Visit note: flange motor for low-voltage machines

The customer makes drives and sells them from a catalogue to builders of conveyors, packaging machines and mixers. They need a 1,000 W, 48 V brushless DC motor that bolts to a gearbox or machine wall. They plan 5,000 a year.

**Rating.** 3.2 N·m continuous at 3,000 r/min and 4 N·m for starting, in both directions, running evenly down to 100 r/min. The supply is 48 V ±10%, 28 A rated and 40 A peak. Allow a 400 N side pull at the middle of the shaft end.

**Mounting.** IEC 60072, frame 80, B5: Ø200 flange, Ø130 j6 spigot 3.5 high, four Ø12 holes on Ø165 at 45°, bolted from the motor's side with an ordinary socket. Shaft end Ø19 j6 × 40 with a 6 mm key and an M6 end thread.

**Room.** At most 170 mm behind the mounting face. Cables apart, nothing may stand outside the flange's outline. At most 8 kg.

**Driver.** It exists. Its motor cable is Ø11 with three 4 mm² cores. Its screened Ø7 sensor cable carries 5 V, ground, screen and three Hall signals, each 30° electrical behind its phase's EMF. It trips after 5 s of overload.

**Surroundings.** Air of 0 to 50 °C, dust and hosing: IP65 except at the output face, where gearbox oil may stand. The motor is always bolted to metal, at least as good as a 400 × 400 × 6 aluminium plate.

**Service.** A failed sensor must be replaceable without touching the winding or timing anything by hand.

**Cost.** Under €110 ex works, tooling apart.

The maker has the usual motor-trade shops and suppliers: presses, foundry, forge, machining, sheet metal, plastics and rubber moulding, winding, sintering, electronics, paint and catalogue parts.

---

**What the flange leaves for the motor**

1,000 W at 314 rad/s is 3.2 N·m. That torque is modest; the hard part is making it in a sealed case in 50 °C air. An outside fan would help, but it needs a second shaft exit, another seal and a cowl within the 170 mm. I cool through the case and the flange instead. That rules out an outer rotor, whose coils sit on a hub in the middle and lose their heat through a narrow neck. So the rotor runs inside, and the stator sits tight in an aluminium housing.

The flange bolts set the body's shape. They lie 58.3 mm out on both axes, so a plain 124 mm square would cover them. A Ø124 round body clears them, but has no metal for case screws and no flat for cable glands. I take 124 across flats and notch the corners, which leaves about 18.6 mm from each bolt's axis to the notch sides. The eight lobes beside the notches take four front and four rear screws. The glands stand 28.6 mm above the top flat, inside the 34 mm that the flange's outline leaves over them.

The 8 kg limit decides the case material. Flange, housing and cover come to about 2.25 kg in aluminium; cast iron would add nearly 4 kg and bring the motor to almost 11.

**Turning 48 V into 3.2 N·m**

I use twelve teeth, one coil on each, and eight poles. A distributed winding has longer end turns, which cost length and copper. Four poles would need a thicker yoke, taken from the slots. The stator is Ø110 outside, Ø60 inside and 65 long, in 130 sheets of 0.5 mm M400-50A. The rotor's sleeve is Ø58.8, so the running gap is 0.6 mm. The shear in the gap is 3.2 / (2π × 0.0294² × 0.065) = 9 kPa, modest enough for a motor without a fan.

Each tooth carries 24 turns of Ø1.2 wire, and the four coils of a phase lie in parallel. I estimate 0.12 N·m/A cold and 0.11 hot, still to be tested. Cold, that is 0.12 × 314 = 38 V at full speed, against 43.2 V from the lowest supply. Rated torque takes about 30 A, or 7.5 A a coil and 6.6 A/mm². A coil holds about 4.3 m of wire, so a hot phase has about 22 mΩ, and two phases lose 30² × 2 × 0.022 = 40 W. With iron, bearings and seal I expect about 105 W in all.

The magnets are 3 mm arcs glued between ribs on the rotor sheets. At full speed each pulls 0.022 × 0.0275 × 314² = 60 N, or 0.06 MPa on the glue, which bears several MPa even hot. The 0.3 mm stainless sleeve keeps a cracked magnet out of the gap. Their 32.5° width lets the cogging of the two edges nearly cancel; I expect 0.07 N·m to remain.

The housing is shrunk onto the stator by 0.18 mm. With both tolerances against it, 0.145 mm remains, and aluminium outgrows steel by that much at 0.145 / (110 × 11.5e-6) = 115 K above room temperature. It therefore grips to about 135 °C. An M4 set screw in a notch of the stack keys it as well.

**Twenty-four wire ends**

Soldering the coil ends by hand means 120,000 joints a year, which the cost aim won't bear. Instead, three stamped copper rings feed the phases and four star links join the other ends in threes. All lie in a moulded carrier whose funnels gather the leads. Rings and links are lowered beside the leads and turned until each lead lies in an open hook, which electrodes press shut while they burn off the enamel. The rings are identical and sit 30° apart, so one tool makes them all. The motor cable's lugs screw to their terminals.

The Hall sensors could sit on a plate that is turned and set on a test bench. I fix them instead: two dowels on the carrier place the board, the carrier is keyed to the insulator and so to the teeth, and a flat on the shaft places the sensor magnet. The board's sector leaves the power terminals free, and its socket lies under the sensor gland.

**Keeping the gap**

The front bearing, a 6204, is centred 18 mm behind the mounting face; the rear one, a 6203, is at 143 mm. A 400 N pull 20 mm in front of the face gives 400 × 38 / 125 = 122 N at the rear and 522 N at the front. Bending reaches about 20 MPa at the Ø19.5 run-out groove under the front bearing's rear end. Even fourfold at a sharp groove, that is 80 MPa, against about 250 that C45 endures in rotating bending. The front bearing locates the shaft, so the shaft end stays put. The rear one slides against a wave washer and takes up heat growth.

Pilots on flange and cover enter bores that are cut in one chucking with the stator's seat. Each pilot has an O-ring of 2 mm cord, squeezed 25%. The output seal is FKM, with its lip toward the gearbox oil.

**Making and assembling it**

The housing is a sawn extrusion. Milling it from solid would start with 5.5 kg of aluminium for a piece of about 1.4 kg. A casting this deep would need draft, which thickens one end. Flange and cover are shallow and full of pockets and ribs, so they are die cast, and only their fits, their joint faces and the flange's faces and rim are turned. Sheets, copper rings and links are stamped. Insulators, carrier and sensor holder are moulded in glass-filled PA6.

The stator is wound, connected, varnished and baked, then dropped into the housing at 180 °C. The rotor is pressed through the front bearing in the flange. The housing then runs over it on a slide, with the shaft held between centres against the magnets' pull. Brass balance rings stand 0.1 mm proud of the sleeve and guard it. Four M6 screws go in from the front, each with a 1 mm bonded sealing washer under its head, which ends 0.5 mm below the mounting face. The board, its plug and the cover follow from the rear.

To change a sensor board, take off four screws and lever the cover off by its two notches. Then undo the plug and two screws, with the shaft held central meanwhile. Front screws and shaft seal can be reached only with the motor off the machine.

**Check against the note**

- Length: met; the earth screw's head ends 154.4 mm behind the face, against 170.
- Outline: met; the glands reach about 94 mm from the axis, against 100.
- Flange, spigot and shaft end: met; Ø200, Ø130 j6 × 3.5, four Ø12 on Ø165 and Ø19 j6 × 40 are drawn as asked.
- Bolt access: met; an M10 socket of about Ø24 needs 12 mm of the 18.6.
- Driver's cables: met; the glands take Ø11 and Ø7, the lugs 4 mm², the socket six cores.
- Mass: 7.0 kg by estimate against 8; met on paper, to be weighed.
- Side pull: met; the shaft sees at most 80 MPa against 250, and the 6204 carries 522 N against a catalogue rating near 13 kN, a calculated life of over 80,000 hours.
- Rated torque and current: to be tested. 1,005 W out plus 105 W lost is 23 A at 48 V and 26 A at 43.2 V, against 28. The motor cable carries about 30 A, so the customer must say which current the driver's limit and trip count.
- Starting torque: to be tested; about 37 A against 40 on average, but the weakest rotor angle takes more and must be worked out first.
- Lowest supply: to be tested. I estimate that a cold motor at full load needs about 43 V, so there is no reserve. If it falls short, the coils need 23 turns, and starting takes about 39 A.
- Even running at 100 r/min, both directions, Hall timing and IP65: to be tested. With bare heads on the front screws, standing gearbox oil could weep past them to the outside, so a bonded washer seals each one.
- Continuous duty at 50 °C: to be tested. I expect the winding near 108 °C, and only with the stated metal behind the flange.
- Sensor change: not shown. It needs no winding work or timing, but only works where the shaft can be held central while the cover is off, and a tool for that has yet to be designed.
- Cost: not costed; parts and labour must be added up against €110 before release. The extruded housing, stamped connections and fixed Hall board serve it.

Three more weak spots remain. The six sensor cores leave none for a thermistor, so only the driver's trip guards the winding, and it can't see lost cooling; whether the cable can gain two cores is a question for the customer. The varnished stator can't be repaired. At 0 °C the shrink can put up to 0.24 / 110 × 70,000 = 150 MPa into the housing, close to the proof stress of 6063-T6, and the thin wall at the notches takes more. The set screw's hole would roughly triple it, so the metal yields at the hole's edge. That evens out the peak, but heat cycling must prove that the joint keeps its grip; if it doesn't, the shrink or the alloy must change.

design.py (build123d, millimetres) builds the pieces and their assembly, and ends with product, the parts list, where each made piece names the folder of its shop programs. Its other words: bodies: what moves as one, the first standing still; joins: how the copies of a body hold; joints: a tree, each at 0 in the pose drawn; flexible: thin and springy; cables: drawn only; order: each copy with the way it comes from, and how far; show: about six seconds of the product at work; stands: false if it is held, hung or bolted down; mounted: what a wall, door or bench holds; set: formed after fitting; in_place: wound, tied or threaded where it sits; yearly: how many are made in a year; spec: the ratings, loads, sizes and flows of such a product; drives: what moves each axis; tolerances: datums, sizes and fits that matter, by piece. Part 1 of 2:

FILE: design.py
"""Brushless DC motor, 1000 W, 48 V, 3000 r/min, with an IEC 80 B5 flange: 12 slots, 8 poles, Hall commutation.

Every piece is built along the shaft: +z toward the shaft end, +y up. Depths run back from the mounting face.
"""
import math

from build123d import *


# Flange: IEC 60072 frame 80, B5 (FF165), spigot 130 j6
FLANGE_D, FLANGE_T, RIM_EDGE = 200, 12, 0.5
SPIGOT_D, SPIGOT_H, SPIGOT_LIMITS = 130, 3.5, [-0.011, 0.014]
BOLT_CIRCLE, BOLT_HOLE, BOLT_ANGLE = 165, 12, 45
POCKET_IN, POCKET_OUT, POCKET_DEPTH, POCKET_CORNER, SPOKE_W = 77, 96, 3, 6.5, 26
BACK_POCKET_IN, BACK_POCKET_DEPTH, BACK_SPOKE_W, BOLT_BOSS_D, SCREW_BOSS_D = 63, 5.5, 3, 20, 16
RECESS_D, RECESS_DEPTH, FLOOR_T, SPIGOT_GAP = 116, 7, 4.5, 7.5
HUB_D, HUB_DEPTH = 45, 2.5  # clear of a driven hub whose bore's chamfer overruns the shaft's shoulder
BOSS_D, BOSS_DEPTH, RIBS, RIB_T, RIB_H = 57, 29.5, 8, 3, 7
STOCK, DRAFT, LEAD_IN = 0.5, 3, 0.5

# Body
BODY, FLAT_W, NOTCH_ROOT, LOBE_R, NOTCH_R = 124, 78, 42, 7, 8
HOUSING_L, COVER_T, SEAM = 133, 9, 0.4
JOINT_DEPTH = FLANGE_T + HOUSING_L
FRONT_BORE, REAR_BORE = 108, 111
PILOT_L, PILOT_WALL, PILOT_PLAY = 7.5, 4.5, 0.08
CORD, GROOVE_AT, GROOVE_W, GROOVE_DEPTH = 2, 2.5, 2.65, 1.5  # O-ring grooves, squeezed 25%
SCREW_CIRCLE, FRONT_ANGLE, REAR_ANGLE = 128, 30, 60
FRONT_SCREW, FRONT_SCREW_L, FRONT_CLEAR, FRONT_SINK, FRONT_SINK_DEPTH = 6, 16, 6.6, 12, 7.5
FRONT_WASHER_D, FRONT_WASHER_BORE, FRONT_WASHER_T = 11, 6.7, 1  # bonded seals: they keep gearbox oil out of the screws' holes
REAR_SCREW, REAR_SCREW_L, REAR_CLEAR, REAR_SINK, REAR_SINK_DEPTH = 5, 12, 5.5, 9.5, 5.2
TAPPED, DRILLED = 13, 17
TAP_DRILL = {4: 3.3, 5: 4.2, 6: 5, 20: 18.5}
GLAND_THREAD, GLAND_PITCH, GLAND_THREAD_L, GLAND_SPACING, GLAND_DEPTH = 20, 1.5, 9, 32, 123
GLAND_AF, GLAND_HEX_H, NUT_AT, NUT_H, NUT_HEX_H, NECK_TOP, NUT_MOUTH = 24, 5, 10, 17, 10.5, 17, 12.5
GASKET_FREE, GASKET_T = 2, 1.6  # squeezed 20%
INSERT_D, INSERT_AT, INSERT_L, INSERT_SQUEEZE = 16, 12, 12, 0.8
POWER_CABLE, SENSOR_CABLE, CORE_D, SENSOR_CORE_D = 11, 7, 3.6, 1.2

# Rear cover
COVER_WALL, COVER_EDGE, COVER_RIBS, REAR_BOSS_D, REAR_BOSS_H, SPRING_SEAT_D = 3, 1.5, 6, 48, 9, 30
PRY_ANGLES, PRY_ROOT, PRY_W, PRY_H = (135, 315), 58, 9, 2  # two notches to lever the cover off its O-ring
EARTH_AT, EAR_W, EAR_T, EARTH_SCREW, EARTH_SCREW_L = BODY / 2 + 5.5, 9, 5.5, 4, 6  # the earth screw's ear behind the glands

# Sealed bearings (bore, inner ring, outside, width), seal and rings
FRONT_BEARING, REAR_BEARING, SEAT_PRESS, SEAT_SLIDE = (20, 28.6, 47, 14), (17, 24.4, 40, 12), 0.006, 0.01  # k5 on the shaft, K6 in the flange
BEARING_DEPTH, REAR_BEARING_DEPTH, BALL_SHARE = 11, 137, 0.29
SEAL_D, SEAL_W, SEAL_DEPTH, WEB_BORE, RELIEF_D = 35, 6, 9, 31, 40
BORE_RING_D, BORE_RING_T, BORE_GROOVE_W = 49.5, 1.75, 1.85  # DIN 472, 47
CIRCLIP_D, CIRCLIP_T, CIRCLIP_GROOVE_W = 19, 1.2, 1.3  # DIN 471, 20
WAVE_OUT, WAVE_IN, WAVE_T, WAVE_FREE, WAVE_SQUEEZE = REAR_BEARING[2], 33, 0.5, 4.8, 0.3

# Shaft: IEC end 19 j6 x 40, key DIN 6885 A 6 x 6 x 32 in a P9 keyway, centre hole DIN 332 M6
SHAFT_D, SHAFT_L, SHAFT_LIMITS, END_CHAMFER = 19, 40, [-0.004, 0.009], 1
KEY_W, KEY_L, KEY_PRESS, KEYWAY_DEPTH, KEY_AT, KEY_ANGLE = 6, 32, 0.025, 3.5, 20, 90
END_THREAD, END_TAPPED, END_DRILLED = 6, 16, 21
COLLAR_D, CORE_SEAT, CORE_PRESS = 28, 25, 0.05
SENSOR_SEAT, SENSOR_FLAT = 22, 9.5  # the flat is in line with both keyways, and clocks the sensor magnet
TONGUE_W, TONGUE_H, TONGUE_PLAY = 5.9, 1.2, 0.1  # the rotor sheets' tongues and their keyway
RELIEF_W, RELIEF_DEPTH, CENTRE_DRILL, CENTRE_DEPTH, CENTRE_SINK = 2, 0.25, 2.5, 5, 5.3

# Stator
SHEET, SHEETS, STACK_DEPTH = 0.5, 130, 35
STACK = SHEET * SHEETS
STACK_END = STACK_DEPTH + STACK
STATOR_D, STATOR_BORE, STATOR_SHRINK = 110, 60, 0.18  # the aluminium housing still grips at 135 C
SLOTS, TOOTH_W, SHOE, YOKE, SLOT_OPENING, SLOT_CORNER = 12, 8.4, 32.2, 48, 3, 1
SLOT_ANGLE = 360 / SLOTS
PEG_CIRCLE, PEG_HOLE, PEG_D, PEG_L = 102, 3, 2.6, 3
STATOR_SCREW, STATOR_SCREW_L, NOTCH_W, NOTCH_DEPTH = 4, 8, 4.4, 2
LINER_T, LINER_PLAY, LINER_OVER = 0.5, 0.12, 2
PLATE_D, PLATE_T, WALL_D, WALL_T, WALL_H, SADDLE_H = 106, 1.5, 100, 1.6, 11, 6.1
WIRE, ENAMEL, WIRE_PITCH, FIRST_ROW, FIRST_LAYER, CROWN = 1.2, 0.04, 1.3, 46.7, 5.5, 1.3
INNERMOST_ROW, LAST_ROW = 10, 5  # a lane of 3 stays free down the middle of each slot, for a needle of 2.4

# Bus rings, their carrier and the motor cable's terminals
CARRIER_DEPTH = STACK_END + WALL_H
CARRIER_BORE, CARRIER_T, CARRIER_RIM_H, CARRIER_PLAY = 48, 1.5, 5.2, 0.1
CARRIER_KEY_W, CARRIER_KEY_H, FUNNEL_D, GUIDE_D = 4, 2.5, 3.4, 1.6
GUARD_ANGLES, GUARD_H = (100, 252), 21
RING_T, RING_IN, RING_OUT, STAR_IN, STAR_OUT, STAR_ANGLES = 0.8, 100, 106.6, 65, 75, (-22, 52)
SPACER_IN, SPACER_OUT, SPACER_T = 99.2, 106.8, 0.5
HOOK_R, HOOK_H, HOOK_L, HOOK_LEG, TANG_W, TANG_OFFSET = 0.65, 6.5, 3.5, 2.5, 3, 0.8  # the wire stays round in its hook
HOOK_OPEN, HOOK_SHUT, RING_TWIST, STAR_TWIST = 25, 38, 2, -1  # degrees: each hook is an open V, is turned onto its lead, and is pressed shut
RING_LEVELS = [CARRIER_T + k * (RING_T + SPACER_T) for k in range(3)]
PHASE_ANGLES = (120, 150, 180)  # a tooth of U, of V and of W; each phase has every third tooth
BETWEEN_HOOKS = 2  # degrees from the middle of a tooth to the free place beside its leads
TERMINAL_RADIUS, TERMINAL_ANGLE, TERMINAL_RISE, TERMINAL_W, TERMINAL_HOLE = 42.3, SLOT_ANGLE + BETWEEN_HOOKS, 9.5, 7, 4.3
TERMINAL_BOSS_D, TERMINAL_SCREW, TERMINAL_SCREW_L, BRASS_INSERT_D, BRASS_INSERT_L = 9, 4, 8, 5, 6
LUG_W, LUG_T, LUG_L, LUG_BARREL_L, LUG_AXIS, LUG_HEADINGS = 8, 1, 15, 6, 2.9, (47, 56, 75)  # DIN 46234, 4-6

# Rotor
POLES, ROTOR_D, MAGNET_T, GLUE = 8, 51.8, 3, 0.05
MAGNET_ARC = 32.5  # the two edges of a magnet cog against each other: 0.07 N m is left, 2% of the rated torque
MAGNET_L = STACK - 1  # the balance rings bear on the stack, never on the magnets or their sleeve
NIB_W, NIB_H, LIGHTENING_CIRCLE, LIGHTENING_D = 5.4, 1, 37, 5
DIMPLES, DIMPLE_D, DIMPLE_H, DIMPLE_PRESS = 4, 3, 0.25, 0.02
SLEEVE_BORE, SLEEVE_T = 58.2, 0.3
BALANCE_D, BALANCE_T, BALANCE_LEAD_IN, BALANCE_RELIEF_D, BALANCE_RELIEF = 59, 4, 0.3, 43, 0.4
SENSOR_MAGNET_D, SENSOR_MAGNET_L, SENSOR_MAGNET_DEPTH, SENSOR_HUB_D, SENSOR_HUB_L = 40, 6, 127, 26, 9.7

# Hall board
BOARD_D, BOARD_BORE, BOARD_ANGLES, BOARD_FLAT, BOARD_T, BOARD_DEPTH = 92, 42.4, (262, 90), 34.5, 1.6, 124
POST_RADIUS, POST_ANGLES, POST_D = 41.4, [SLOT_ANGLE * tooth + BETWEEN_HOOKS for tooth in (1, 9)], 7
BOARD_SCREW, BOARD_SCREW_L, BOARD_SCREW_PILOT, BOARD_HOLE = 2.9, 9.5, 2.3, 3.4
DOWELS = [(40, SLOT_ANGLE * 11 + BETWEEN_HOOKS), (29.5, 83)]  # radius and angle of the two moulded dowels that place the board
DOWEL_POST_D, DOWEL_D, DOWEL_PLAY, DOWEL_SLOT_L = 3.6, 2.4, 0.1, 3.2
HALL_ANGLES = [angle + 180 - SLOT_ANGLE / 2 for angle in PHASE_ANGLES]  # U, V, W: each behind the slot beside a tooth of its own phase
HALL_RADIUS, HALL_LIFT, HALL_PITCH, HALL_HOLE = 23.2, 3, 1.27, 0.75
HALL_W, HALL_T, HALL_H, HALL_PLAY = 4, 1.5, 3, 0.25
HOLDER_IN, HOLDER_OUT, HOLDER_ARC, HOLDER_T, HOLDER_WALL = 21, 25.5, 80, 1.2, 1
HOLDER_PEG_RADIUS, HOLDER_PEG_D, HOLDER_PEG_HOLE, HOLDER_LOBE_D = 26, 1.8, 2, 5
SOCKET_AT, SOCKET_WAYS, SOCKET_PITCH, SOCKET_H, PLUG_TOP = (GLAND_SPACING / 2, 28.6), 6, 2, 6.4, 9

AXIS_HEIGHT = FLANGE_D / 2
UP = (Align.CENTER, Align.CENTER, Align.MIN)
DOWN = (Align.CENTER, Align.CENTER, Align.MAX)


def tan(degrees):
    return math.tan(math.radians(degrees))


def polar(radius, degrees):
    return radius * math.cos(math.radians(degrees)), radius * math.sin(math.radians(degrees))


def half_section(points):
    """A face in the XZ plane through (r, z) corners; a third number rounds that corner."""
    with BuildSketch(Plane.XZ) as section:
        Polygon(*[p[:2] for p in points], align=None)
        for r, z, radius in (p for p in points if len(p) == 3):
            fillet(section.vertices().sort_by_distance((r, z, 0))[0], radius)
    return section.sketch.faces()[0]


def drilled(d, depth, thread=None, tapped=0):
    """A blind hole down from z = 0, with the drill's point and, if tapped, the thread's major diameter."""
    mouth = [(thread / 2, 0), (thread / 2, -tapped), (d / 2, -tapped)] if thread else [(d / 2, 0)]
    with BuildPart() as hole:
        revolve(half_section([(0, 0), *mouth, (d / 2, -depth), (0, -depth - d / 2 * tan(31))]), Axis.Z)
    return hole.part


def body_corners():
    """The body's outline as (x, y, corner radius), counter-clockwise: four flats and four notches."""
    quarter = [(BODY / 2, FLAT_W / 2, LOBE_R), (NOTCH_ROOT, NOTCH_ROOT, NOTCH_R), (FLAT_W / 2, BODY / 2, LOBE_R)]
    return [(c * x - s * y, s * x + c * y, r) for c, s in ((1, 0), (0, 1), (-1, 0), (0, -1)) for x, y, r in quarter]


def rounded_outline(corners):
    """A face in the XY plane through (x, y, corner radius)."""
    with BuildSketch() as outline:
        Polygon(*[c[:2] for c in corners], align=None)
        for x, y, radius in corners:
            if radius:
                fillet(outline.vertices().sort_by_distance((x, y, 0))[0], radius)
    return outline.sketch.faces()[0]


def cored(outline, depth):
    """The room that the die leaves under an outline on z = 0: drafted, with a rounded floor."""
    with BuildPart() as pocket:
        extrude(outline, depth, dir=(0, 0, -1))
        draft([f for f in pocket.faces() if abs(f.normal_at().Z) < 0.5], Plane.XY.rotated((180, 0, 0)), 1.5 * DRAFT)
        fillet(pocket.faces().sort_by(Axis.Z)[0].edges(), 0.8)
    return pocket.part


def front_pocket():
    """An arc between two spokes, which lie along +x and +y."""
    with BuildSketch() as outline:
        Circle(POCKET_OUT)
        Circle(POCKET_IN, mode=Mode.SUBTRACT)
        with Locations((SPOKE_W / 2, SPOKE_W / 2)):
            Rectangle(FLANGE_D, FLANGE_D, align=Align.MIN, mode=Mode.INTERSECT)
        fillet(outline.vertices(), POCKET_CORNER)
    return cored(outline.sketch, POCKET_DEPTH + STOCK)


def back_pocket():
    """The same arc from behind, widened round the bosses of the bolts and screws to keep the wall even."""
    with BuildSketch() as outline:
        Circle(POCKET_OUT + 0.5)
        Circle(BACK_POCKET_IN, mode=Mode.SUBTRACT)
        with Locations((BACK_SPOKE_W / 2, BACK_SPOKE_W / 2)):
            Rectangle(FLANGE_D, FLANGE_D, align=Align.MIN, mode=Mode.INTERSECT)
        with PolarLocations(BOLT_CIRCLE / 2, 4):
            Circle(BOLT_BOSS_D / 2, mode=Mode.SUBTRACT)
        with Locations(polar(SCREW_CIRCLE / 2, BOLT_ANGLE - FRONT_ANGLE)):
            Circle(SCREW_BOSS_D / 2, mode=Mode.SUBTRACT)
        fillet(outline.vertices(), 1.8)
    return cored(outline.sketch, BACK_POCKET_DEPTH + STOCK)


def screw_well():
    """The cored start of a counterbore on +x, and the gap that it opens in the spigot."""
    depth = SPIGOT_H + RECESS_DEPTH
    with BuildPart() as well:
        with Locations((SCREW_CIRCLE / 2, 0, SPIGOT_H)):
            Cone(FRONT_SINK / 2 - STOCK - 0.3, FRONT_SINK / 2 - STOCK + 0.3, depth, align=DOWN)
        with BuildSketch(Plane.XY.offset(SPIGOT_H)):
            with Locations((SCREW_CIRCLE / 2, 0)):
                Rectangle(FRONT_SINK, SPIGOT_GAP, align=(Align.MAX, Align.CENTER))
        extrude(amount=-depth, taper=DRAFT)
    return well.part


def rib(inner, outer, height):
    """Along +x on z = 0, drafted, with a radius at its root and a foot that sinks into the floor."""
    half, foot = RIB_T / 2, RIB_T / 2 + height * tan(DRAFT)
    with BuildPart() as web:
        with BuildSketch(Plane.YZ.offset(inner)):
            add(rounded_outline([(foot + 2, -0.5, 0), (foot + 2, 0, 0), (foot, 0, 1), (half, height, 0),
                                 (-half, height, 0), (-foot, 0, 1), (-foot - 2, 0, 0), (-foot - 2, -0.5, 0)]))
        extrude(amount=outer - inner)
    return web.part


def pilot_profile(bore, face, way):
    """The turned pilot that enters a bore of the housing, from the joint face at z = face along way: O-ring groove and lead-in."""
    r, root = (bore - PILOT_PLAY) / 2, bore / 2 - GROOVE_DEPTH
    steps = [(r, 0), (r, GROOVE_AT), (root, GROOVE_AT), (root, GROOVE_AT + GROOVE_W), (r, GROOVE_AT + GROOVE_W),
             (r, PILOT_L - LEAD_IN), (r - LEAD_IN, PILOT_L)]
    return [(radius, face + way * along) for radius, along in steps]


def flange_casting():
    """The flange as it leaves the die, with stock on the faces that are turned."""
    back, floor = -FLANGE_T - STOCK, -RECESS_DEPTH - FLOOR_T
    rim, spigot, pilot = FLANGE_D / 2 + STOCK, SPIGOT_D / 2 + STOCK, FRONT_BORE / 2 + STOCK
    seal, seat, web = SEAL_D / 2 - STOCK, FRONT_BEARING[2] / 2 - STOCK, WEB_BORE / 2
    with BuildPart() as casting:
        revolve(half_section([
            (web, -SEAL_DEPTH + STOCK), (seal - 0.25, -SEAL_DEPTH + STOCK), (seal + 0.2, -HUB_DEPTH),
            (HUB_D / 2, -HUB_DEPTH, 0.8), (HUB_D / 2 + 0.3, -RECESS_DEPTH, 1.2),
            (RECESS_D / 2 - 0.55, -RECESS_DEPTH, 1.5), (RECESS_D / 2, SPIGOT_H),
            (spigot - 0.1, SPIGOT_H), (spigot + 0.1, STOCK, 0.8), (rim + 0.2, STOCK), (rim - 0.15, back, 0.8),
            (pilot + 0.1, back, 0.8), (pilot - 0.15, back - PILOT_L), (pilot - STOCK - PILOT_WALL, back - PILOT_L),
            (pilot - STOCK - PILOT_WALL - 0.55, floor, 1.5), (BOSS_D / 2 + 0.8, floor, 2),
            (BOSS_D / 2, -BOSS_DEPTH - STOCK), (seat + 0.25, -BOSS_DEPTH - STOCK),
            (seat - 0.45, -BEARING_DEPTH - STOCK, 0.8), (RELIEF_D / 2 + STOCK, -BEARING_DEPTH - STOCK),
            (RELIEF_D / 2 - STOCK, -BEARING_DEPTH + STOCK), (web + 0.2, -BEARING_DEPTH + STOCK)]), Axis.Z)
        with Locations(Pos(0, 0, floor) * Rot(180, 0, 0)), PolarLocations(0, RIBS):
            add(rib(BOSS_D / 2 - 1, FRONT_BORE / 2 - 2, RIB_H))
        with Locations((0, 0, STOCK)):
            with PolarLocations(0, 4, BOLT_ANGLE):
                add(front_pocket(), mode=Mode.SUBTRACT)
            with PolarLocations(BOLT_CIRCLE / 2, 4, BOLT_ANGLE):
                Cone(BOLT_HOLE / 2 - STOCK - 0.4, BOLT_HOLE / 2 - STOCK + 0.2, STOCK - back, align=DOWN, mode=Mode.SUBTRACT)
        with Locations(Pos(0, 0, back) * Rot(180, 0, 0)), PolarLocations(0, 4, BOLT_ANGLE):
            add(back_pocket(), mode=Mode.SUBTRACT)
        with PolarLocations(0, 4, FRONT_ANGLE):
            add(screw_well(), mode=Mode.SUBTRACT)
    return casting.part


def flange_profiles():
    """The turned faces of the flange as (r, z): outside from the spigot round to the pilot, and the bore from front to back."""
    rim, spigot = FLANGE_D / 2, SPIGOT_D / 2
    seal, seat, web = SEAL_D / 2, (FRONT_BEARING[2] - SEAT_PRESS) / 2, WEB_BORE / 2 - 1
    ring = -BEARING_DEPTH - FRONT_BEARING[3]
    outside = [(spigot - LEAD_IN, SPIGOT_H), (spigot, SPIGOT_H - LEAD_IN), (spigot, 0), (rim - RIM_EDGE, 0), (rim, -RIM_EDGE),
               (rim, -FLANGE_T + RIM_EDGE), (rim - RIM_EDGE, -FLANGE_T), *pilot_profile(FRONT_BORE, -FLANGE_T, -1)]
    bore = [(seal + 0.7, -HUB_DEPTH), (seal, -HUB_DEPTH - 1), (seal, -SEAL_DEPTH), (web, -SEAL_DEPTH),
            (web, -BEARING_DEPTH), (seat, -BEARING_DEPTH), (seat, ring), (BORE_RING_D / 2, ring), (BORE_RING_D / 2, ring - BORE_GROOVE_W),
            (seat, ring - BORE_GROOVE_W), (seat, -BOSS_DEPTH + LEAD_IN), (seat + LEAD_IN, -BOSS_DEPTH)]
    return outside, bore


def make_flange():
    outside, bore = flange_profiles()
    clear_of_ribs, end = FRONT_BORE / 2 - PILOT_WALL - 2, -BOSS_DEPTH
    with BuildPart() as flange:
        add(flange_casting())
        revolve(half_section([(0, SPIGOT_H), *outside, (clear_of_ribs, outside[-1][1]), (clear_of_ribs, end), (0, end)]),
                Axis.Z, mode=Mode.INTERSECT)
        revolve(half_section([(0, -HUB_DEPTH), *bore, (0, end)]), Axis.Z, mode=Mode.SUBTRACT)
        with PolarLocations(BOLT_CIRCLE / 2, 4, BOLT_ANGLE):
            CounterSinkHole(BOLT_HOLE / 2, BOLT_HOLE / 2 + 0.3, counter_sink_angle=90)
        with Locations((0, 0, SPIGOT_H)), PolarLocations(SCREW_CIRCLE / 2, 4, FRONT_ANGLE):
            CounterBoreHole(FRONT_CLEAR / 2, FRONT_SINK / 2, SPIGOT_H + FRONT_SINK_DEPTH)
    return flange.part


def housing_bore():
    """(r, z) from the rear mouth to the front one: pilot bore, stator seat, shoulder, pilot bore."""
    rear, seat, front = REAR_BORE / 2, STATOR_D / 2, FRONT_BORE / 2
    shoulder, seat_end = FLANGE_T - STACK_DEPTH, FLANGE_T - STACK_END - 3
    return [(rear + 0.6, -HOUSING_L), (rear, -HOUSING_L + 1.5), (rear, seat_end - 2), (seat, seat_end), (seat, shoulder),
            (front, shoulder), (front, -1.5), (front + 0.6, 0)]


def make_housing():
    with BuildPart() as housing:
        extrude(rounded_outline(body_corners()), -HOUSING_L)
        chamfer(housing.faces().sort_by(Axis.Z)[0].edges(), SEAM)
        revolve(half_section([(0, -HOUSING_L), *housing_bore(), (0, 0)]), Axis.Z, mode=Mode.SUBTRACT)
        with PolarLocations(SCREW_CIRCLE / 2, 4, FRONT_ANGLE):
            add(drilled(TAP_DRILL[FRONT_SCREW], DRILLED, FRONT_SCREW, TAPPED), mode=Mode.SUBTRACT)
        with Locations(Pos(0, 0, -HOUSING_L) * Rot(180, 0, 0)), PolarLocations(SCREW_CIRCLE / 2, 4, -REAR_ANGLE):
            add(drilled(TAP_DRILL[REAR_SCREW], DRILLED, REAR_SCREW, TAPPED), mode=Mode.SUBTRACT)
        with BuildSketch(Plane.XZ):
            with Locations((0, FLANGE_T - GLAND_DEPTH)), GridLocations(GLAND_SPACING, 0, 2, 1):
                Circle(GLAND_THREAD / 2)
        extrude(amount=-BODY / 2, mode=Mode.SUBTRACT)
        with BuildSketch(Plane.XZ):  # tapped for the set screw that keys the stator
            with Locations((0, FLANGE_T - STACK_DEPTH - STACK / 2)):
                Circle(STATOR_SCREW / 2)
        extrude(amount=BODY / 2, mode=Mode.SUBTRACT)
    return housing.part


COVER_FLOOR = COVER_WALL - COVER_T


def ear_corners():
    """The earth screw's ear as (x, y, corner radius), with a radius at its root and a foot that sinks into the cover."""
    half, root, top = EAR_W / 2, BODY / 2 - 0.05, EARTH_AT + EAR_W / 2
    side = [(half + 3, root - 2, 0), (half + 3, root, 0), (half, root, 1), (half, top, half - 0.5)]
    return [*side, *[(-x, y, r) for x, y, r in side[::-1]]]


def pry_notch():
    """On +x, open to the joint face and to the outside."""
    with BuildPart() as notch:
        with BuildSketch(Plane.XY.offset(STOCK)):
            with Locations((PRY_ROOT, 0)):
                RectangleRounded(PRY_W, PRY_W, 1.2, align=(Align.MIN, Align.CENTER))
        extrude(amount=-PRY_H - STOCK, taper=2 * DRAFT)
        fillet(notch.faces().sort_by(Axis.Z)[0].edges(), 0.5)
    return notch.part


def cover_casting():
    """The rear cover as it leaves the die; its joint face will be z = 0."""
    pilot, room, seat = REAR_BORE / 2 + STOCK, REAR_BORE / 2 - PILOT_WALL, REAR_BEARING[2] / 2 - STOCK
    sunk = COVER_FLOOR - 1
    with BuildPart() as casting:
        with BuildSketch(Plane.XY.offset(STOCK)):
            add(rounded_outline(body_corners()))
        extrude(amount=-COVER_T - STOCK)
        draft([f for f in casting.faces() if abs(f.normal_at().Z) < 0.5], Plane.XY.offset(STOCK).rotated((180, 0, 0)), DRAFT / 2)
        fillet(casting.faces().sort_by(Axis.Z)[0].edges(), COVER_EDGE)
        with Locations((0, 0, STOCK)):
            Cylinder(room + 1, STOCK - sunk, align=DOWN, mode=Mode.SUBTRACT)
        revolve(half_section([
            (0, sunk), (0, COVER_FLOOR - STOCK), (SPRING_SEAT_D / 2 - STOCK, COVER_FLOOR - STOCK), (SPRING_SEAT_D / 2 + STOCK, COVER_FLOOR + STOCK),
            (seat - 0.45, COVER_FLOOR + STOCK, 0.8), (seat + 0.25, REAR_BOSS_H),
            (REAR_BOSS_D / 2, REAR_BOSS_H), (REAR_BOSS_D / 2 + 0.7, COVER_FLOOR, 1.5), (room - 0.7, COVER_FLOOR, 2),
            (room, PILOT_L + STOCK), (pilot - 0.15, PILOT_L + STOCK), (pilot + 0.1, STOCK), (pilot + 0.1, sunk)]), Axis.Z)
        with Locations((0, 0, COVER_FLOOR)), PolarLocations(0, COVER_RIBS):
            add(rib(REAR_BOSS_D / 2 - 1, room + 2, RIB_H))
        with Locations(*[Rot(0, 0, angle) for angle in PRY_ANGLES]):
            add(pry_notch(), mode=Mode.SUBTRACT)
        with BuildSketch(Plane.XY.offset(STOCK)):
            add(rounded_outline(ear_corners()))
        extrude(amount=-EAR_T - STOCK, taper=DRAFT / 2)
    return casting.part


def cover_profiles():
    """The turned faces of the cover as (r, z): joint face and pilot, and the bearing seat from its floor to its mouth."""
    seat = (REAR_BEARING[2] + SEAT_SLIDE) / 2
    outside = [(BODY * 0.6, 0), *pilot_profile(REAR_BORE, 0, 1)]
    return outside, [(0, COVER_FLOOR), (seat, COVER_FLOOR), (seat, REAR_BOSS_H - LEAD_IN), (seat + LEAD_IN, REAR_BOSS_H)]


def make_rear_cover():
    outside, bore = cover_profiles()
    room, top = REAR_BORE / 2 - PILOT_WALL - 1, REAR_BOSS_H + 1
    with BuildPart() as cover:
        add(cover_casting())
        revolve(half_section([*outside, (room, PILOT_L), (room, top), (outside[0][0], top)]), Axis.Z, mode=Mode.SUBTRACT)
        revolve(half_section([*bore, (0, REAR_BOSS_H)]), Axis.Z, mode=Mode.SUBTRACT)
        with Locations(Pos(0, 0, -COVER_T) * Rot(180, 0, 0)):
            with PolarLocations(SCREW_CIRCLE / 2, 4, -REAR_ANGLE):
                CounterBoreHole(REAR_CLEAR / 2, REAR_SINK / 2, REAR_SINK_DEPTH)
            with Locations((0, -EARTH_AT)):
                Hole(EARTH_SCREW / 2)
    return cover.part


SHAFT_REAR = -REAR_BEARING_DEPTH - REAR_BEARING[3] - 0.5
COLLAR_AT = -BEARING_DEPTH - FRONT_BEARING[3]
CORE_AT, CORE_END = -STACK_DEPTH + BALANCE_T - BALANCE_RELIEF, -STACK_END - BALANCE_T
# The ground seats as (diameter, from z, to z): shaft end, seal and front bearing, rotor core, rear bearing
SHAFT_SEATS = [(SHAFT_D, 0, SHAFT_L), (FRONT_BEARING[0] + SEAT_PRESS, COLLAR_AT, 0),
               (CORE_SEAT + CORE_PRESS, CORE_END - 1, CORE_AT), (REAR_BEARING[0] + SEAT_PRESS, SHAFT_REAR, -REAR_BEARING_DEPTH)]


def shaft_profiles(stock=0):
    """(r, z) from each end of the shaft to the middle of its collar, with grinding stock on the seats; grooves left out."""
    end, front, core, rear = (d / 2 for d, _, _ in SHAFT_SEATS)
    collar, middle, core_end = COLLAR_D / 2, (COLLAR_AT + CORE_AT) / 2, SHAFT_SEATS[2][1]
    core_lead, sensor = CORE_SEAT / 2 - RELIEF_DEPTH, SENSOR_SEAT / 2 - GLUE

    def lead_in(r0, z0, r1, z1):
        return [(r0, z0), (r1 + stock, z1 + (z1 - z0) * stock / (r1 - r0))]

    ahead = [*lead_in(end - END_CHAMFER, SHAFT_L, end, SHAFT_L - END_CHAMFER), (end + stock, -stock), lead_in(end, 0, front, -LEAD_IN)[1],
             (front + stock, COLLAR_AT), (collar - 0.3, COLLAR_AT), (collar, COLLAR_AT - 0.3), (collar, middle)]
    behind = [*lead_in(rear - LEAD_IN, SHAFT_REAR, rear, SHAFT_REAR + 1), (rear + stock, -REAR_BEARING_DEPTH), (sensor - 0.3, -REAR_BEARING_DEPTH),
              (sensor, -REAR_BEARING_DEPTH + 0.3), (sensor, -SENSOR_MAGNET_DEPTH), (core_lead, -SENSOR_MAGNET_DEPTH),
              *lead_in(core_lead, core_end - LEAD_IN, core, core_end), (core + stock, CORE_AT),
              (collar - 0.3, CORE_AT), (collar, CORE_AT + 0.3), (collar, middle)]
    return ahead, behind


# Grooves as (root diameter, from z, to z): the circlip's, then the run-out at four shoulders
SHAFT_GROOVES = [(CIRCLIP_D, -BEARING_DEPTH, -BEARING_DEPTH + CIRCLIP_GROOVE_W),
                 (FRONT_BEARING[0] - 2 * RELIEF_DEPTH, COLLAR_AT, COLLAR_AT + RELIEF_W),
                 (CORE_SEAT - 2 * RELIEF_DEPTH, CORE_AT - RELIEF_W / 2 - 0.1, CORE_AT),
                 (SENSOR_SEAT - 2 * RELIEF_DEPTH, -SENSOR_MAGNET_DEPTH - RELIEF_W, -SENSOR_MAGNET_DEPTH),
                 (REAR_BEARING[0] - 2 * RELIEF_DEPTH, -REAR_BEARING_DEPTH - RELIEF_W, -REAR_BEARING_DEPTH)]
TONGUE_FLOOR = CORE_SEAT / 2 - TONGUE_H - TONGUE_PLAY
TONGUE_WAY = (-STACK_DEPTH - 0.5, -SENSOR_MAGNET_DEPTH - 1)  # centres of the keyway's two ends


def make_shaft():
    ahead, behind = shaft_profiles()
    with BuildPart() as shaft:
        revolve(half_section([(0, SHAFT_L), *ahead[:-1], *behind[-2::-1], (0, SHAFT_REAR)]), Axis.Z)
        for d, low, high in SHAFT_GROOVES:
            revolve(half_section([(d / 2, low), (COLLAR_D, low), (COLLAR_D, high), (d / 2, high)]), Axis.Z, mode=Mode.SUBTRACT)
        with Locations((0, 0, SHAFT_L)):
            add(drilled(TAP_DRILL[END_THREAD], END_DRILLED, END_THREAD, END_TAPPED), mode=Mode.SUBTRACT)
            CounterSinkHole(1, END_THREAD / 2 + 0.5, depth=END_TAPPED, counter_sink_angle=60)
        with Locations(Pos(0, 0, SHAFT_REAR) * Rot(180, 0, 0)):
            add(drilled(CENTRE_DRILL, CENTRE_DEPTH), mode=Mode.SUBTRACT)
            CounterSinkHole(1, CENTRE_SINK / 2, depth=CENTRE_DEPTH, counter_sink_angle=60)
        with BuildSketch(Plane.XZ.offset(KEYWAY_DEPTH - SHAFT_D / 2)):
            with Locations((0, KEY_AT)):
                SlotOverall(KEY_L, KEY_W - KEY_PRESS, rotation=90)
        extrude(amount=-KEY_W, mode=Mode.SUBTRACT)
        with BuildSketch(Plane.XZ.offset(-TONGUE_FLOOR)):
            with Locations((0, sum(TONGUE_WAY) / 2)):
                SlotCenterToCenter(TONGUE_WAY[0] - TONGUE_WAY[1], TONGUE_W + TONGUE_PLAY, rotation=90)
        extrude(amount=-KEY_W, mode=Mode.SUBTRACT)
        with Locations((0, SENSOR_FLAT, -SENSOR_MAGNET_DEPTH)):
            Box(SENSOR_SEAT, KEY_W, REAR_BEARING_DEPTH - SENSOR_MAGNET_DEPTH, align=(Align.CENTER, Align.MIN, Align.MAX), mode=Mode.SUBTRACT)
    return shaft.part


def slot_corners(inset=0):
    """A stator slot about the x axis as (x, y, corner radius), from one lip of its opening round to the other; inset makes it smaller."""
    half, flank = SLOT_ANGLE / 2, TOOTH_W / 2 + inset
    shoe, yoke, radius = SHOE + inset, YOKE - inset, SLOT_CORNER - inset
    cos, sin = polar(1, half)
    corner = lambda along: (along * cos + flank * sin, flank * cos - along * sin, radius)
    lip = (shoe / cos - SLOT_OPENING / 2 * tan(half), -SLOT_OPENING / 2, 0)
    below = [lip, corner(shoe), corner(yoke)]
    return [*below, (yoke / cos, 0, radius), *[(x, -y, r) for x, y, r in below[::-1]]]


def slot_window(inset=0):
    """The corners of a slot with its opening, which runs out into the bore."""
    mouth = STATOR_BORE / 2 - 1
    return [(mouth, -SLOT_OPENING / 2, 0), *slot_corners(inset), (mouth, SLOT_OPENING / 2, 0)]


def make_stator_lamination():
    with BuildPart() as sheet:
        with BuildSketch():
            Circle((STATOR_D + STATOR_SHRINK) / 2)
            Circle(STATOR_BORE / 2, mode=Mode.SUBTRACT)
            with PolarLocations(0, SLOTS, SLOT_ANGLE / 2):
                add(rounded_outline(slot_window()), mode=Mode.SUBTRACT)
            with PolarLocations(PEG_CIRCLE / 2, 4, SLOT_ANGLE):
                Circle(PEG_HOLE / 2, mode=Mode.SUBTRACT)
            with PolarLocations(STATOR_D / 2, 4):
                RectangleRounded(2 * NOTCH_DEPTH, NOTCH_W, 0.3, mode=Mode.SUBTRACT)
        extrude(amount=SHEET)
    return sheet.part


def make_slot_liner():
    """Stands out of the stack at both ends, between the saddles of the end insulators."""
    with BuildPart() as liner:
        with BuildSketch(Plane.XY.offset(-LINER_OVER)):
            add(rounded_outline(slot_corners(LINER_PLAY)))
            add(rounded_outline(slot_window(LINER_PLAY + LINER_T)), mode=Mode.SUBTRACT)
        extrude(amount=STACK + 2 * LINER_OVER)
    return liner.part


def saddle_hollow():
    """Cores a saddle out from below, to an even wall."""
    with BuildPart() as hollow:
        with BuildSketch():
            with Locations(((SHOE + YOKE) / 2, 0)):
                RectangleRounded(YOKE - SHOE, TOOTH_W - 2 * WALL_T, 1.5)
        extrude(amount=SADDLE_H - WALL_T)
        draft([f for f in hollow.faces() if abs(f.normal_at().Z) < 0.5], Plane.XY, DRAFT)
        fillet(hollow.faces().sort_by(Axis.Z)[-1].edges(), 1)
    return hollow.part


def make_end_insulator():
    """Lies on an end of the stack (z = 0): a saddle on each tooth, between an inner and an outer wall that keep the coil.

    Four notches in the outer wall take the keys of the bus carrier.
    """
    with BuildPart() as tooth:
        with BuildSketch(Plane.YZ.offset(SHOE - WALL_T / 2)):
            SlotOverall(2 * SADDLE_H, TOOTH_W - 0.1, rotation=90)
            Rectangle(TOOTH_W, SADDLE_H, align=(Align.CENTER, Align.MAX), mode=Mode.SUBTRACT)
        extrude(amount=WALL_D / 2 - SHOE + WALL_T / 2 + 0.4)
        with BuildSketch():
            with Locations((SHOE - 0.05, 0)):
                Rectangle(WALL_T + 0.1, 2 * SHOE * tan(SLOT_ANGLE / 2) - SLOT_OPENING - 1, align=(Align.MAX, Align.CENTER))
        extrude(amount=WALL_H, taper=0.7)
    with BuildPart() as insulator:
        with BuildSketch():
            Circle(PLATE_D / 2)
            RegularPolygon(YOKE + 0.05, SLOTS, major_radius=False, rotation=SLOT_ANGLE / 2, mode=Mode.SUBTRACT)
        extrude(amount=PLATE_T)
        revolve(half_section([(WALL_D / 2 - 0.15, 0), (WALL_D / 2 + WALL_T, 0), (WALL_D / 2 + WALL_T - 0.15, WALL_H), (WALL_D / 2, WALL_H)]), Axis.Z)
        with PolarLocations(0, SLOTS):
            add(tooth.part)
            add(saddle_hollow(), mode=Mode.SUBTRACT)
        with PolarLocations(PEG_CIRCLE / 2, 4, SLOT_ANGLE):
            Cone(PEG_D / 2 - 0.15, PEG_D / 2, PEG_L, align=DOWN)
        with BuildSketch(Plane.XY.offset(WALL_H)):
            with PolarLocations((WALL_D + WALL_T) / 2, 4, 1.5 * SLOT_ANGLE):
                Rectangle(2 * WALL_T, CARRIER_KEY_W + CARRIER_PLAY)
        extrude(amount=-CARRIER_KEY_H - 0.3, taper=0.7, mode=Mode.SUBTRACT)
    return insulator.part


def coil_runs():
    """Where the wire lies in the two slots beside a tooth, as (x, y), run by run: 24 turns in three layers."""
    turns = [*[(row, 0, 0) for row in range(INNERMOST_ROW)], (INNERMOST_ROW, 0, 1), *[(row, 1, 1) for row in range(INNERMOST_ROW - 1, 1, -1)],
             (1, 1, 2), *[(row, 2, 2) for row in range(2, LAST_ROW + 1)]]
    return [(FIRST_ROW - row * WIRE_PITCH, side * (FIRST_LAYER + layer * WIRE_PITCH))
            for row, out, back in turns for side, layer in ((-1, out), (1, back))]


COIL_START, COIL_FINISH = coil_runs()[0], coil_runs()[-1]
START_L, FINISH_L = (WALL_H + level + HOOK_H for level in (RING_LEVELS[2], RING_LEVELS[0]))  # each lead reaches the top of its highest hook


def make_coil():
    """Round the tooth on +x of a stack that stands on z = 0; both leads leave at the rear."""
    runs, ends = coil_runs(), (STACK + CROWN, -CROWN)
    with BuildPart() as coil:
        with BuildLine():
            for k, run in enumerate(runs):
                start = -START_L if k == 0 else ends[(k + 1) % 2]
                stop = -FINISH_L if k == len(runs) - 1 else ends[k % 2]
                Line((*run, start), (*run, stop))
                if k < len(runs) - 1:
                    TangentArc((*run, stop), (*runs[k + 1], stop), tangent=(0, 0, stop - start))
        with BuildSketch(Plane.XY.offset(-START_L)):
            with Locations(COIL_START):
                Circle(WIRE / 2 + ENAMEL)
        sweep()
    return coil.part


def lead_place(lead, tooth):
    """At a lead of the coil on that tooth, with +x pointing away from the shaft."""
    return Rot(0, 0, math.degrees(math.atan2(lead[1], lead[0])) + SLOT_ANGLE * tooth) * Pos(math.hypot(*lead), 0)


PHASE_HOOKS = [lead_place(COIL_START, tooth) for tooth in range(0, SLOTS, 3)]
STAR_HOOKS = [lead_place(COIL_FINISH, tooth) * Rot(0, 0, 180) for tooth in (-1, 0, 1)]
TANG_ROOT = 4  # from a lead to where its tang has joined the ring
TERMINAL_UPRIGHT = math.hypot(*COIL_START) + HOOK_R


def hook_leg(shut):
    """What stays straight of a hook's wing."""
    return HOOK_LEG - math.radians(shut) * (HOOK_R + RING_T / 2)


def fusing_hook(shut):
    """A tang from a ring on +x is bent back beside the lead on the z axis; its wing is folded round the wire, and pressed shut by so many degrees.

    The hook stands clear of the plastics, so that electrodes can press it from both sides and burn off the enamel.
    """
    outer = HOOK_R + RING_T
    tang = half_section([(TANG_ROOT, 0), (HOOK_R, 0, 2 * RING_T), (HOOK_R, -HOOK_H), (outer, -HOOK_H), (outer, -RING_T, RING_T), (TANG_ROOT, -RING_T)])
    with BuildPart() as hook:
        extrude(Pos(0, -TANG_OFFSET, 0) * tang, TANG_W, dir=(0, -1, 0))
        with BuildSketch(Plane.XY.offset(-HOOK_H)):
            Circle(outer)
            Circle(HOOK_R, mode=Mode.SUBTRACT)
            add(wedge(0, 180 + shut), mode=Mode.INTERSECT)
            with Locations((HOOK_R, 0)):
                Rectangle(RING_T, TANG_OFFSET, align=(Align.MIN, Align.MAX))
            with Locations(Rot(0, 0, 180 + shut) * Pos(HOOK_R, 0)):
                Rectangle(RING_T, hook_leg(shut), align=Align.MIN)
        extrude(amount=HOOK_L, dir=(0, 0, 1))
    return hook.part


def terminal_tab():
    """On +x: steps back from the ring onto its boss of the carrier, and takes the cable's lug above the hooks."""
    root, inner, outer, pad = RING_IN / 2 + 1, TERMINAL_UPRIGHT, TERMINAL_UPRIGHT + RING_T, -TERMINAL_RISE
    with BuildPart() as tab:
        extrude(half_section([(root, 0), (inner, 0, 2 * RING_T), (inner, pad, RING_T), (TERMINAL_RADIUS, pad), (TERMINAL_RADIUS, pad - RING_T),
                              (outer, pad - RING_T, 2 * RING_T), (outer, -RING_T, RING_T), (root, -RING_T)]), TERMINAL_W / 2, both=True)
        with Locations((TERMINAL_RADIUS, 0, pad)):
            Cylinder(TERMINAL_W / 2, RING_T, align=DOWN)
            Hole(TERMINAL_HOLE / 2)
    return tab.part


def make_phase_ring(shut=HOOK_SHUT):
    """Four hooks for the coils of one phase, and a terminal."""
    with BuildPart() as ring:
        with Locations((0, 0, -RING_T)):
            add(plain_ring(RING_OUT, RING_IN, RING_T))
        with Locations(*PHASE_HOOKS):
            add(fusing_hook(shut))
        with Locations(Rot(0, 0, TERMINAL_ANGLE)):
            add(terminal_tab())
    return ring.part


def star_arc():
    with BuildSketch() as arc:
        Circle(STAR_OUT / 2)
        Circle(STAR_IN / 2, mode=Mode.SUBTRACT)
        add(wedge(*STAR_ANGLES), mode=Mode.INTERSECT)
        fillet(arc.vertices(), 1)
    return arc.sketch


def make_star_link(shut=HOOK_SHUT):
    """The star point of three coils that lie side by side, one of each phase."""
    with BuildPart() as link:
        extrude(star_arc(), RING_T, dir=(0, 0, -1))
        with Locations(*STAR_HOOKS):
            add(fusing_hook(shut))
    return link.part


def wedge(start, end):
    """A face that takes in all from one angle counter-clockwise to another."""
    arc = (end - start) % 360
    return rounded_outline([(0, 0, 0), *[(*polar(FLANGE_D, start + arc * k / 3), 0) for k in range(4)]])


def post(d, height, top):
    """Stands back from the carrier's floor, drafted; top is its (r, z) from the axis out to the end face."""
    foot = d / 2 + (height - CARRIER_T) * tan(0.6)
    with BuildPart() as boss:
        revolve(half_section([(0, -CARRIER_T + 0.5), *top, (d / 2, -height), (foot, -CARRIER_T), (foot, -CARRIER_T + 0.5)]), Axis.Z)
    return boss.part


def cored_post(d, height, hole):
    half, lean = hole / 2, tan(0.5)
    return post(d, height, [(0, -CARRIER_T), (half - (height - CARRIER_T - 3) * lean, -CARRIER_T), (half + 3 * lean, 0.3 - height), (half + 0.3, -height)])


def dowel_post(height):
    half, tip = DOWEL_D / 2, -height - BOARD_T - 0.8
    return post(DOWEL_POST_D, height, [(0, tip), (half - 0.5, tip), (half - 0.02, -height - BOARD_T), (half, -height)])


def lead_funnels():
    """They gather the 24 leads as the carrier comes down."""
    with BuildPart() as funnel:
        revolve(half_section([(0, 0), (FUNNEL_D / 2, 0), (GUIDE_D / 2 + 0.02, 0.5 - CARRIER_T), (GUIDE_D / 2, -CARRIER_T), (0, -CARRIER_T)]), Axis.Z)
    with BuildPart() as funnels:
        with Locations(*[lead_place(lead, tooth) for lead in (COIL_START, COIL_FINISH) for tooth in range(SLOTS)]):
            add(funnel.part)
    return funnels.part


def make_bus_carrier():
    """Lies on the rear end insulator (z = 0), keyed to it: a tray for the bus bars, with the terminals' bosses and the Hall board's posts.

    Its inner rim rises to a guard, which keeps the motor cable's cores off the sensor magnet.
    """
    bore, seat, board = CARRIER_BORE / 2, SPACER_OUT / 2 + CARRIER_PLAY, BOARD_DEPTH - CARRIER_DEPTH
    lean = lambda height: height * tan(0.7)
    rim = lambda height: [(bore + CARRIER_T + 0.2, -CARRIER_T), (bore + CARRIER_T + 0.2 - lean(height - CARRIER_T), -height), (bore + lean(height), -height)]
    with BuildPart() as guard:
        revolve(half_section([(bore, 0), *rim(GUARD_H)]), Axis.Z)
        extrude(wedge(*GUARD_ANGLES), GUARD_H, dir=(0, 0, -1), taper=1, mode=Mode.INTERSECT)
    with BuildPart() as carrier:
        revolve(half_section([(bore, 0), (seat + 1.3, 0), (seat + 1.3 - lean(CARRIER_RIM_H), -CARRIER_RIM_H), (seat + lean(CARRIER_RIM_H), -CARRIER_RIM_H),
                              (seat, -CARRIER_T), *rim(CARRIER_RIM_H)]), Axis.Z)
        add(guard.part)
        for angle, level in zip(PHASE_ANGLES, RING_LEVELS):
            with Locations(polar(TERMINAL_RADIUS, angle + TERMINAL_ANGLE)):
                add(cored_post(TERMINAL_BOSS_D, level + TERMINAL_RISE, BRASS_INSERT_D))
        with Locations(*[polar(POST_RADIUS, angle) for angle in POST_ANGLES]):
            add(cored_post(POST_D, board, BOARD_SCREW_PILOT))
        with Locations(*[polar(*dowel) for dowel in DOWELS]):
            add(dowel_post(board))
        with BuildSketch():
            with PolarLocations((WALL_D + WALL_T) / 2, 4, SLOT_ANGLE / 2):
                Rectangle(WALL_T, CARRIER_KEY_W)
        extrude(amount=CARRIER_KEY_H, taper=1.5)
        add(lead_funnels(), mode=Mode.SUBTRACT)
    return carrier.part


def plain_ring(outside, bore, height):
    with BuildPart() as ring:
        with BuildSketch():
            Circle(outside / 2)
            Circle(bore / 2, mode=Mode.SUBTRACT)
        extrude(amount=height)
    return ring.part


def make_ring_spacer():
    return plain_ring(SPACER_OUT, SPACER_IN, SPACER_T)


def make_rotor_lamination():
    """Nibs set the magnets apart; the tongue in the bore carries the torque; half-sheared dimples lock each sheet into the one behind."""
    with BuildPart() as sheet:
        with BuildSketch():
            Circle(ROTOR_D / 2)
            with PolarLocations(ROTOR_D / 2, POLES, 180 / POLES):
                RectangleRounded(2 * NIB_H, NIB_W, 0.3)
            Circle(CORE_SEAT / 2, mode=Mode.SUBTRACT)
            with Locations((0, CORE_SEAT / 2)):
                RectangleRounded(TONGUE_W, 2 * TONGUE_H, 0.3)
            with PolarLocations(LIGHTENING_CIRCLE / 2, POLES):
                Circle(LIGHTENING_D / 2, mode=Mode.SUBTRACT)
        extrude(amount=SHEET)
        with PolarLocations(LIGHTENING_CIRCLE / 2, DIMPLES, 180 / POLES):
            Cylinder((DIMPLE_D + DIMPLE_PRESS) / 2, DIMPLE_H, align=DOWN)
            with Locations((0, 0, SHEET)):
                Cylinder(DIMPLE_D / 2, DIMPLE_H, align=DOWN, mode=Mode.SUBTRACT)
    return sheet.part

def make_magnet():
    inner = ROTOR_D / 2 + GLUE
    with BuildPart() as magnet:
        with BuildSketch():
            Circle(inner + MAGNET_T)
            Circle(inner, mode=Mode.SUBTRACT)
            Polygon((0, 0), polar(ROTOR_D, -MAGNET_ARC / 2), polar(ROTOR_D, MAGNET_ARC / 2), align=None, mode=Mode.INTERSECT)
        extrude(amount=MAGNET_L)
    return magnet.part


def make_rotor_sleeve():
    return plain_ring(SLEEVE_BORE + 2 * SLEEVE_T, SLEEVE_BORE, MAGNET_L)


def balance_profile():
    """(r, z) from the front face into the bore: the relief for the stack's dimples, and the lead-in."""
    relief, floor, bore = BALANCE_RELIEF_D / 2, BALANCE_T - BALANCE_RELIEF, CORE_SEAT / 2
    return [(relief + BALANCE_RELIEF, BALANCE_T), (relief, floor), (bore + BALANCE_LEAD_IN, floor), (bore, floor - BALANCE_LEAD_IN), (bore, 0)]


def make_balance_ring():
    """Pressed on at each end of the rotor stack; metal is drilled out of it to balance the rotor.

    It stands just proud of the sleeve, and so leads the rotor through the stator's bore.
    """
    with BuildPart() as ring:
        revolve(half_section([(BALANCE_D / 2, 0), (BALANCE_D / 2, BALANCE_T), *balance_profile()]), Axis.Z)
    return ring.part


def socket_pins():
    """The x of ways 1 to 6."""
    return [SOCKET_AT[0] + (k - (SOCKET_WAYS - 1) / 2) * SOCKET_PITCH for k in range(SOCKET_WAYS)]


HALL_STEP = HALL_ANGLES[1] - HALL_ANGLES[0]


def make_hall_board():
    """Its parts are on the underside, which faces the rear cover. A dowel hole and a slot fix the sensors to the teeth: nothing is set."""
    (hole, slot), sensors = [Vector(polar(*dowel)) for dowel in DOWELS], [Rot(0, 0, angle) * Pos(HALL_RADIUS, 0) for angle in HALL_ANGLES]
    with BuildPart() as board:
        with BuildSketch():
            Circle(BOARD_D / 2)
            Circle(BOARD_BORE / 2, mode=Mode.SUBTRACT)
            add(wedge(*BOARD_ANGLES), mode=Mode.INTERSECT)
            with Locations((0, BOARD_FLAT)):
                Rectangle(BOARD_D, BOARD_D, align=(Align.CENTER, Align.MIN), mode=Mode.SUBTRACT)
            with Locations(*[polar(POST_RADIUS, angle) for angle in POST_ANGLES]):
                Circle(BOARD_HOLE / 2, mode=Mode.SUBTRACT)
            with Locations(hole):
                Circle((DOWEL_D + DOWEL_PLAY) / 2, mode=Mode.SUBTRACT)
            with Locations(slot):
                SlotOverall(DOWEL_SLOT_L, DOWEL_D + DOWEL_PLAY, rotation=math.degrees(math.atan2(slot.Y - hole.Y, slot.X - hole.X)), mode=Mode.SUBTRACT)
            with Locations(*[polar(HOLDER_PEG_RADIUS, angle + HALL_STEP / 2) for angle in HALL_ANGLES[:2]]):
                Circle(HOLDER_PEG_HOLE / 2, mode=Mode.SUBTRACT)
            with Locations(*sensors), GridLocations(0, HALL_PITCH, 1, 3):
                Circle(HALL_HOLE / 2, mode=Mode.SUBTRACT)
        extrude(amount=BOARD_T)
    return board.part


def holder_pocket():
    """The room for one Hall sensor in its tower, with the slot for its legs."""
    with BuildPart() as pocket:
        with Locations((0, 0, HALL_LIFT)):
            Box(HALL_T + HALL_PLAY, HALL_W + HALL_PLAY, HALL_H, align=UP)
        with BuildSketch(Plane.XY.offset(HALL_LIFT)):
            Rectangle(1.1, 2 * HALL_PITCH + 1)
        extrude(amount=-HALL_LIFT, taper=0.7)
    return pocket.part


def make_hall_holder():
    """Its middle tower lies on +x."""
    towers = [Rot(0, 0, way * HALL_STEP) * Pos(HALL_RADIUS, 0) for way in (-1, 0, 1)]
    pegs = [polar(HOLDER_PEG_RADIUS, way * HALL_STEP / 2) for way in (-1, 1)]
    with BuildPart() as tower:
        with BuildSketch():
            Rectangle(HALL_T + 2 * HOLDER_WALL + 0.4, HALL_W + 2 * HOLDER_WALL + 0.4)
        extrude(amount=HALL_LIFT + HALL_H, taper=0.7)
    with BuildPart() as holder:
        with BuildSketch() as base:
            Circle(HOLDER_OUT)
            Circle(HOLDER_IN, mode=Mode.SUBTRACT)
            add(wedge(-HOLDER_ARC / 2, HOLDER_ARC / 2), mode=Mode.INTERSECT)
            with Locations(*pegs):
                Circle(HOLDER_LOBE_D / 2)
            fillet([v for v in base.vertices() if Vector(v).length < HOLDER_OUT + 0.1], 0.8)
        extrude(amount=HOLDER_T)
        with Locations(*towers):
            add(tower.part)
            add(holder_pocket(), mode=Mode.SUBTRACT)
        with Locations(*pegs):
            Cone(HOLDER_PEG_D / 2 - 0.05, HOLDER_PEG_D / 2, BOARD_T, align=DOWN)
    return holder.part


# Bought parts: the main sizes are the catalogue's

def make_hall_sensor():
    """TO-92S, its branded face toward the shaft; z = 0 is the board's face."""
    with BuildPart() as sensor:
        with Locations((0, 0, HALL_LIFT)):
            Box(HALL_T, HALL_W, HALL_H, align=UP)
            chamfer(sensor.faces().sort_by(Axis.X)[0].edges().filter_by(Axis.Z), 0.6)
            with GridLocations(0, HALL_PITCH, 1, 3):
                Box(0.4, 0.4, HALL_LIFT + BOARD_T + 1, align=DOWN)
    return sensor.part


def make_socket():
    """Molex DuraClik, side entry, open toward +y; z = 0 is the board's face."""
    with BuildPart() as socket:
        with Locations((0, 1.2, 0)):
            Box(15.4, 7.6, SOCKET_H, align=UP)
        with Locations((0, 2, 0.8)):
            Box(13.8, 6, 4.4, align=UP, mode=Mode.SUBTRACT)
        with Locations((0, 3, 5)):
            Box(5.2, 4, 2, align=UP, mode=Mode.SUBTRACT)
        with Locations((0, -3.4, 0)), GridLocations(SOCKET_PITCH, 0, SOCKET_WAYS, 1):
            Box(0.6, 2, 0.3, align=UP)
    return socket.part


def make_plug():
    """Molex DuraClik, keyed by its latch."""
    with BuildPart() as plug:
        with Locations((0, (PLUG_TOP - 1) / 2, 0.85)):
            Box(13.7, PLUG_TOP + 1, 4.3, align=UP)
        with Locations((0, (PLUG_TOP + 1) / 2, 5)):
            Box(5, PLUG_TOP - 1, 1.6, align=UP)
    return plug.part


def make_sensor_magnet():
    """Moulded with its hub; the flat in its bore lies under the middle of a south pole."""
    with BuildPart() as magnet:
        Cylinder(SENSOR_MAGNET_D / 2, SENSOR_MAGNET_L, align=DOWN)
        Cylinder(SENSOR_HUB_D / 2, SENSOR_HUB_L, align=DOWN)
        with BuildSketch():
            Circle(SENSOR_SEAT / 2)
            with Locations((0, SENSOR_FLAT + GLUE)):
                Rectangle(SENSOR_SEAT, SENSOR_SEAT, align=(Align.CENTER, Align.MIN), mode=Mode.SUBTRACT)
        extrude(amount=-SENSOR_HUB_L, mode=Mode.SUBTRACT)
        chamfer(magnet.faces().sort_by(Axis.Z)[-1].inner_wires()[0].edges(), LEAD_IN)
    return magnet.part


def make_cable_lug():
    """Lies on z = 0 and stands toward -z; its barrel points along +x."""
    with BuildPart() as lug:
        with BuildSketch():
            Circle(LUG_W / 2)
            Rectangle(LUG_L - LUG_BARREL_L + 1, CORE_D + LUG_T, align=(Align.MIN, Align.CENTER))
            Circle(TERMINAL_HOLE / 2, mode=Mode.SUBTRACT)
        extrude(amount=-LUG_T)
        with Locations((LUG_L - LUG_BARREL_L / 2, 0, -LUG_AXIS)):
            Cylinder(CORE_D / 2 + LUG_T, LUG_BARREL_L, rotation=(0, 90, 0))
            Cylinder(CORE_D / 2, LUG_BARREL_L, rotation=(0, 90, 0), mode=Mode.SUBTRACT)
    return lug.part


def make_inner_ring(bearing):
    bore, inner, outside, width = bearing
    with BuildPart() as ring:
        add(plain_ring(inner, bore, width))
        chamfer(ring.edges().filter_by(GeomType.CIRCLE).sort_by(SortBy.RADIUS)[:2], 0.5)
        with Locations((0, 0, width / 2)):
            Torus((bore + outside) / 4, BALL_SHARE * (outside - bore) / 2 + 0.03, mode=Mode.SUBTRACT)
    return ring.part


def make_outer_ring(bearing):
    bore, inner, outside, width = bearing
    pitch, lip, rim = (bore + outside) / 4, inner / 2 + 0.05, outside / 2
    land = 2 * pitch - inner / 2
    half = [(land, 1.4), (lip, 1.4), (lip, 0.5), (land + 1, 0.5), (land + 1, 0), (rim - 0.5, 0), (rim, 0.5)]
    with BuildPart() as ring:
        revolve(half_section([*half, *[(r, width - z) for r, z in half[::-1]]]), Axis.Z)
        with Locations((0, 0, width / 2)):
            Torus(pitch, BALL_SHARE * (outside - bore) / 2)
    return ring.part


def make_retaining_ring():
    with BuildPart() as ring:
        with BuildSketch():
            Circle(BORE_RING_D / 2)
            with Locations((0, 0.9)):
                Circle(BORE_RING_D / 2 - 3.5, mode=Mode.SUBTRACT)
            with Locations(polar(20.2, 70), polar(20.2, 110)):
                Circle(3)
                Circle(1.25, mode=Mode.SUBTRACT)
            Rectangle(8, BORE_RING_D, align=(Align.CENTER, Align.MIN), mode=Mode.SUBTRACT)
        extrude(amount=BORE_RING_T)
    return ring.part


def make_circlip():
    with BuildPart() as clip:
        with BuildSketch():
            with Locations((0, -0.6)):
                Circle(CIRCLIP_D / 2 + 2)
            with Locations(polar(11.7, 74), polar(11.7, 106)):
                Circle(2.1)
                Circle(1, mode=Mode.SUBTRACT)
            Circle(CIRCLIP_D / 2, mode=Mode.SUBTRACT)
            Rectangle(2.6, CIRCLIP_D, align=(Align.CENTER, Align.MIN), mode=Mode.SUBTRACT)
        extrude(amount=CIRCLIP_T)
    return clip.part


WAVE_ROOM = JOINT_DEPTH - COVER_FLOOR - REAR_BEARING_DEPTH - REAR_BEARING[3]


def make_wave_washer():
    """Three waves and a gap, so that it clings in the cover's bore; drawn a little higher than the room that it has behind the rear bearing."""
    rise = (WAVE_ROOM + WAVE_SQUEEZE - WAVE_T) / 2
    with BuildPart() as washer:
        for angle in range(5, 360, 10):
            with BuildSketch(Plane.XZ.rotated((0, 0, angle))):
                with Locations(((WAVE_OUT + WAVE_IN) / 4, rise * math.sin(math.radians(3 * angle)))):
                    Rectangle((WAVE_OUT - WAVE_IN) / 2, WAVE_T)
        loft()
    return washer.part


SPRING_RADIUS, SPRING_WIRE, SPRING_AT = 12, 1.6, SEAL_W - 1


def make_shaft_seal():
    """Lip seal 20 x 35 x 6, its lip and garter facing out, toward the driven machine."""
    lip, outer, back = FRONT_BEARING[0] / 2 - 0.1, SEAL_D / 2 + 0.05, SPRING_RADIUS - SPRING_WIRE / 2 + 0.05
    with BuildPart() as seal:
        revolve(half_section([(lip + 0.9, 0), (outer - 0.5, 0), (outer, 1), (outer, SEAL_W - 0.3), (outer - 0.3, SEAL_W), (13.7, SEAL_W),
                              (13.3, SEAL_W - 0.4), (13.3, 1.8), (back + 0.5, 1.8), (back, SPRING_AT - 1.5), (back, SEAL_W - 0.3),
                              (lip + 0.6, SEAL_W - 0.3), (lip, SPRING_AT - 0.3), (lip, SPRING_AT - 0.8), (lip + 0.9, 2.5)]), Axis.Z)
    return seal.part


def make_torus(radius, cord):
    with BuildPart() as ring:
        Torus(radius, cord / 2)
    return ring.part
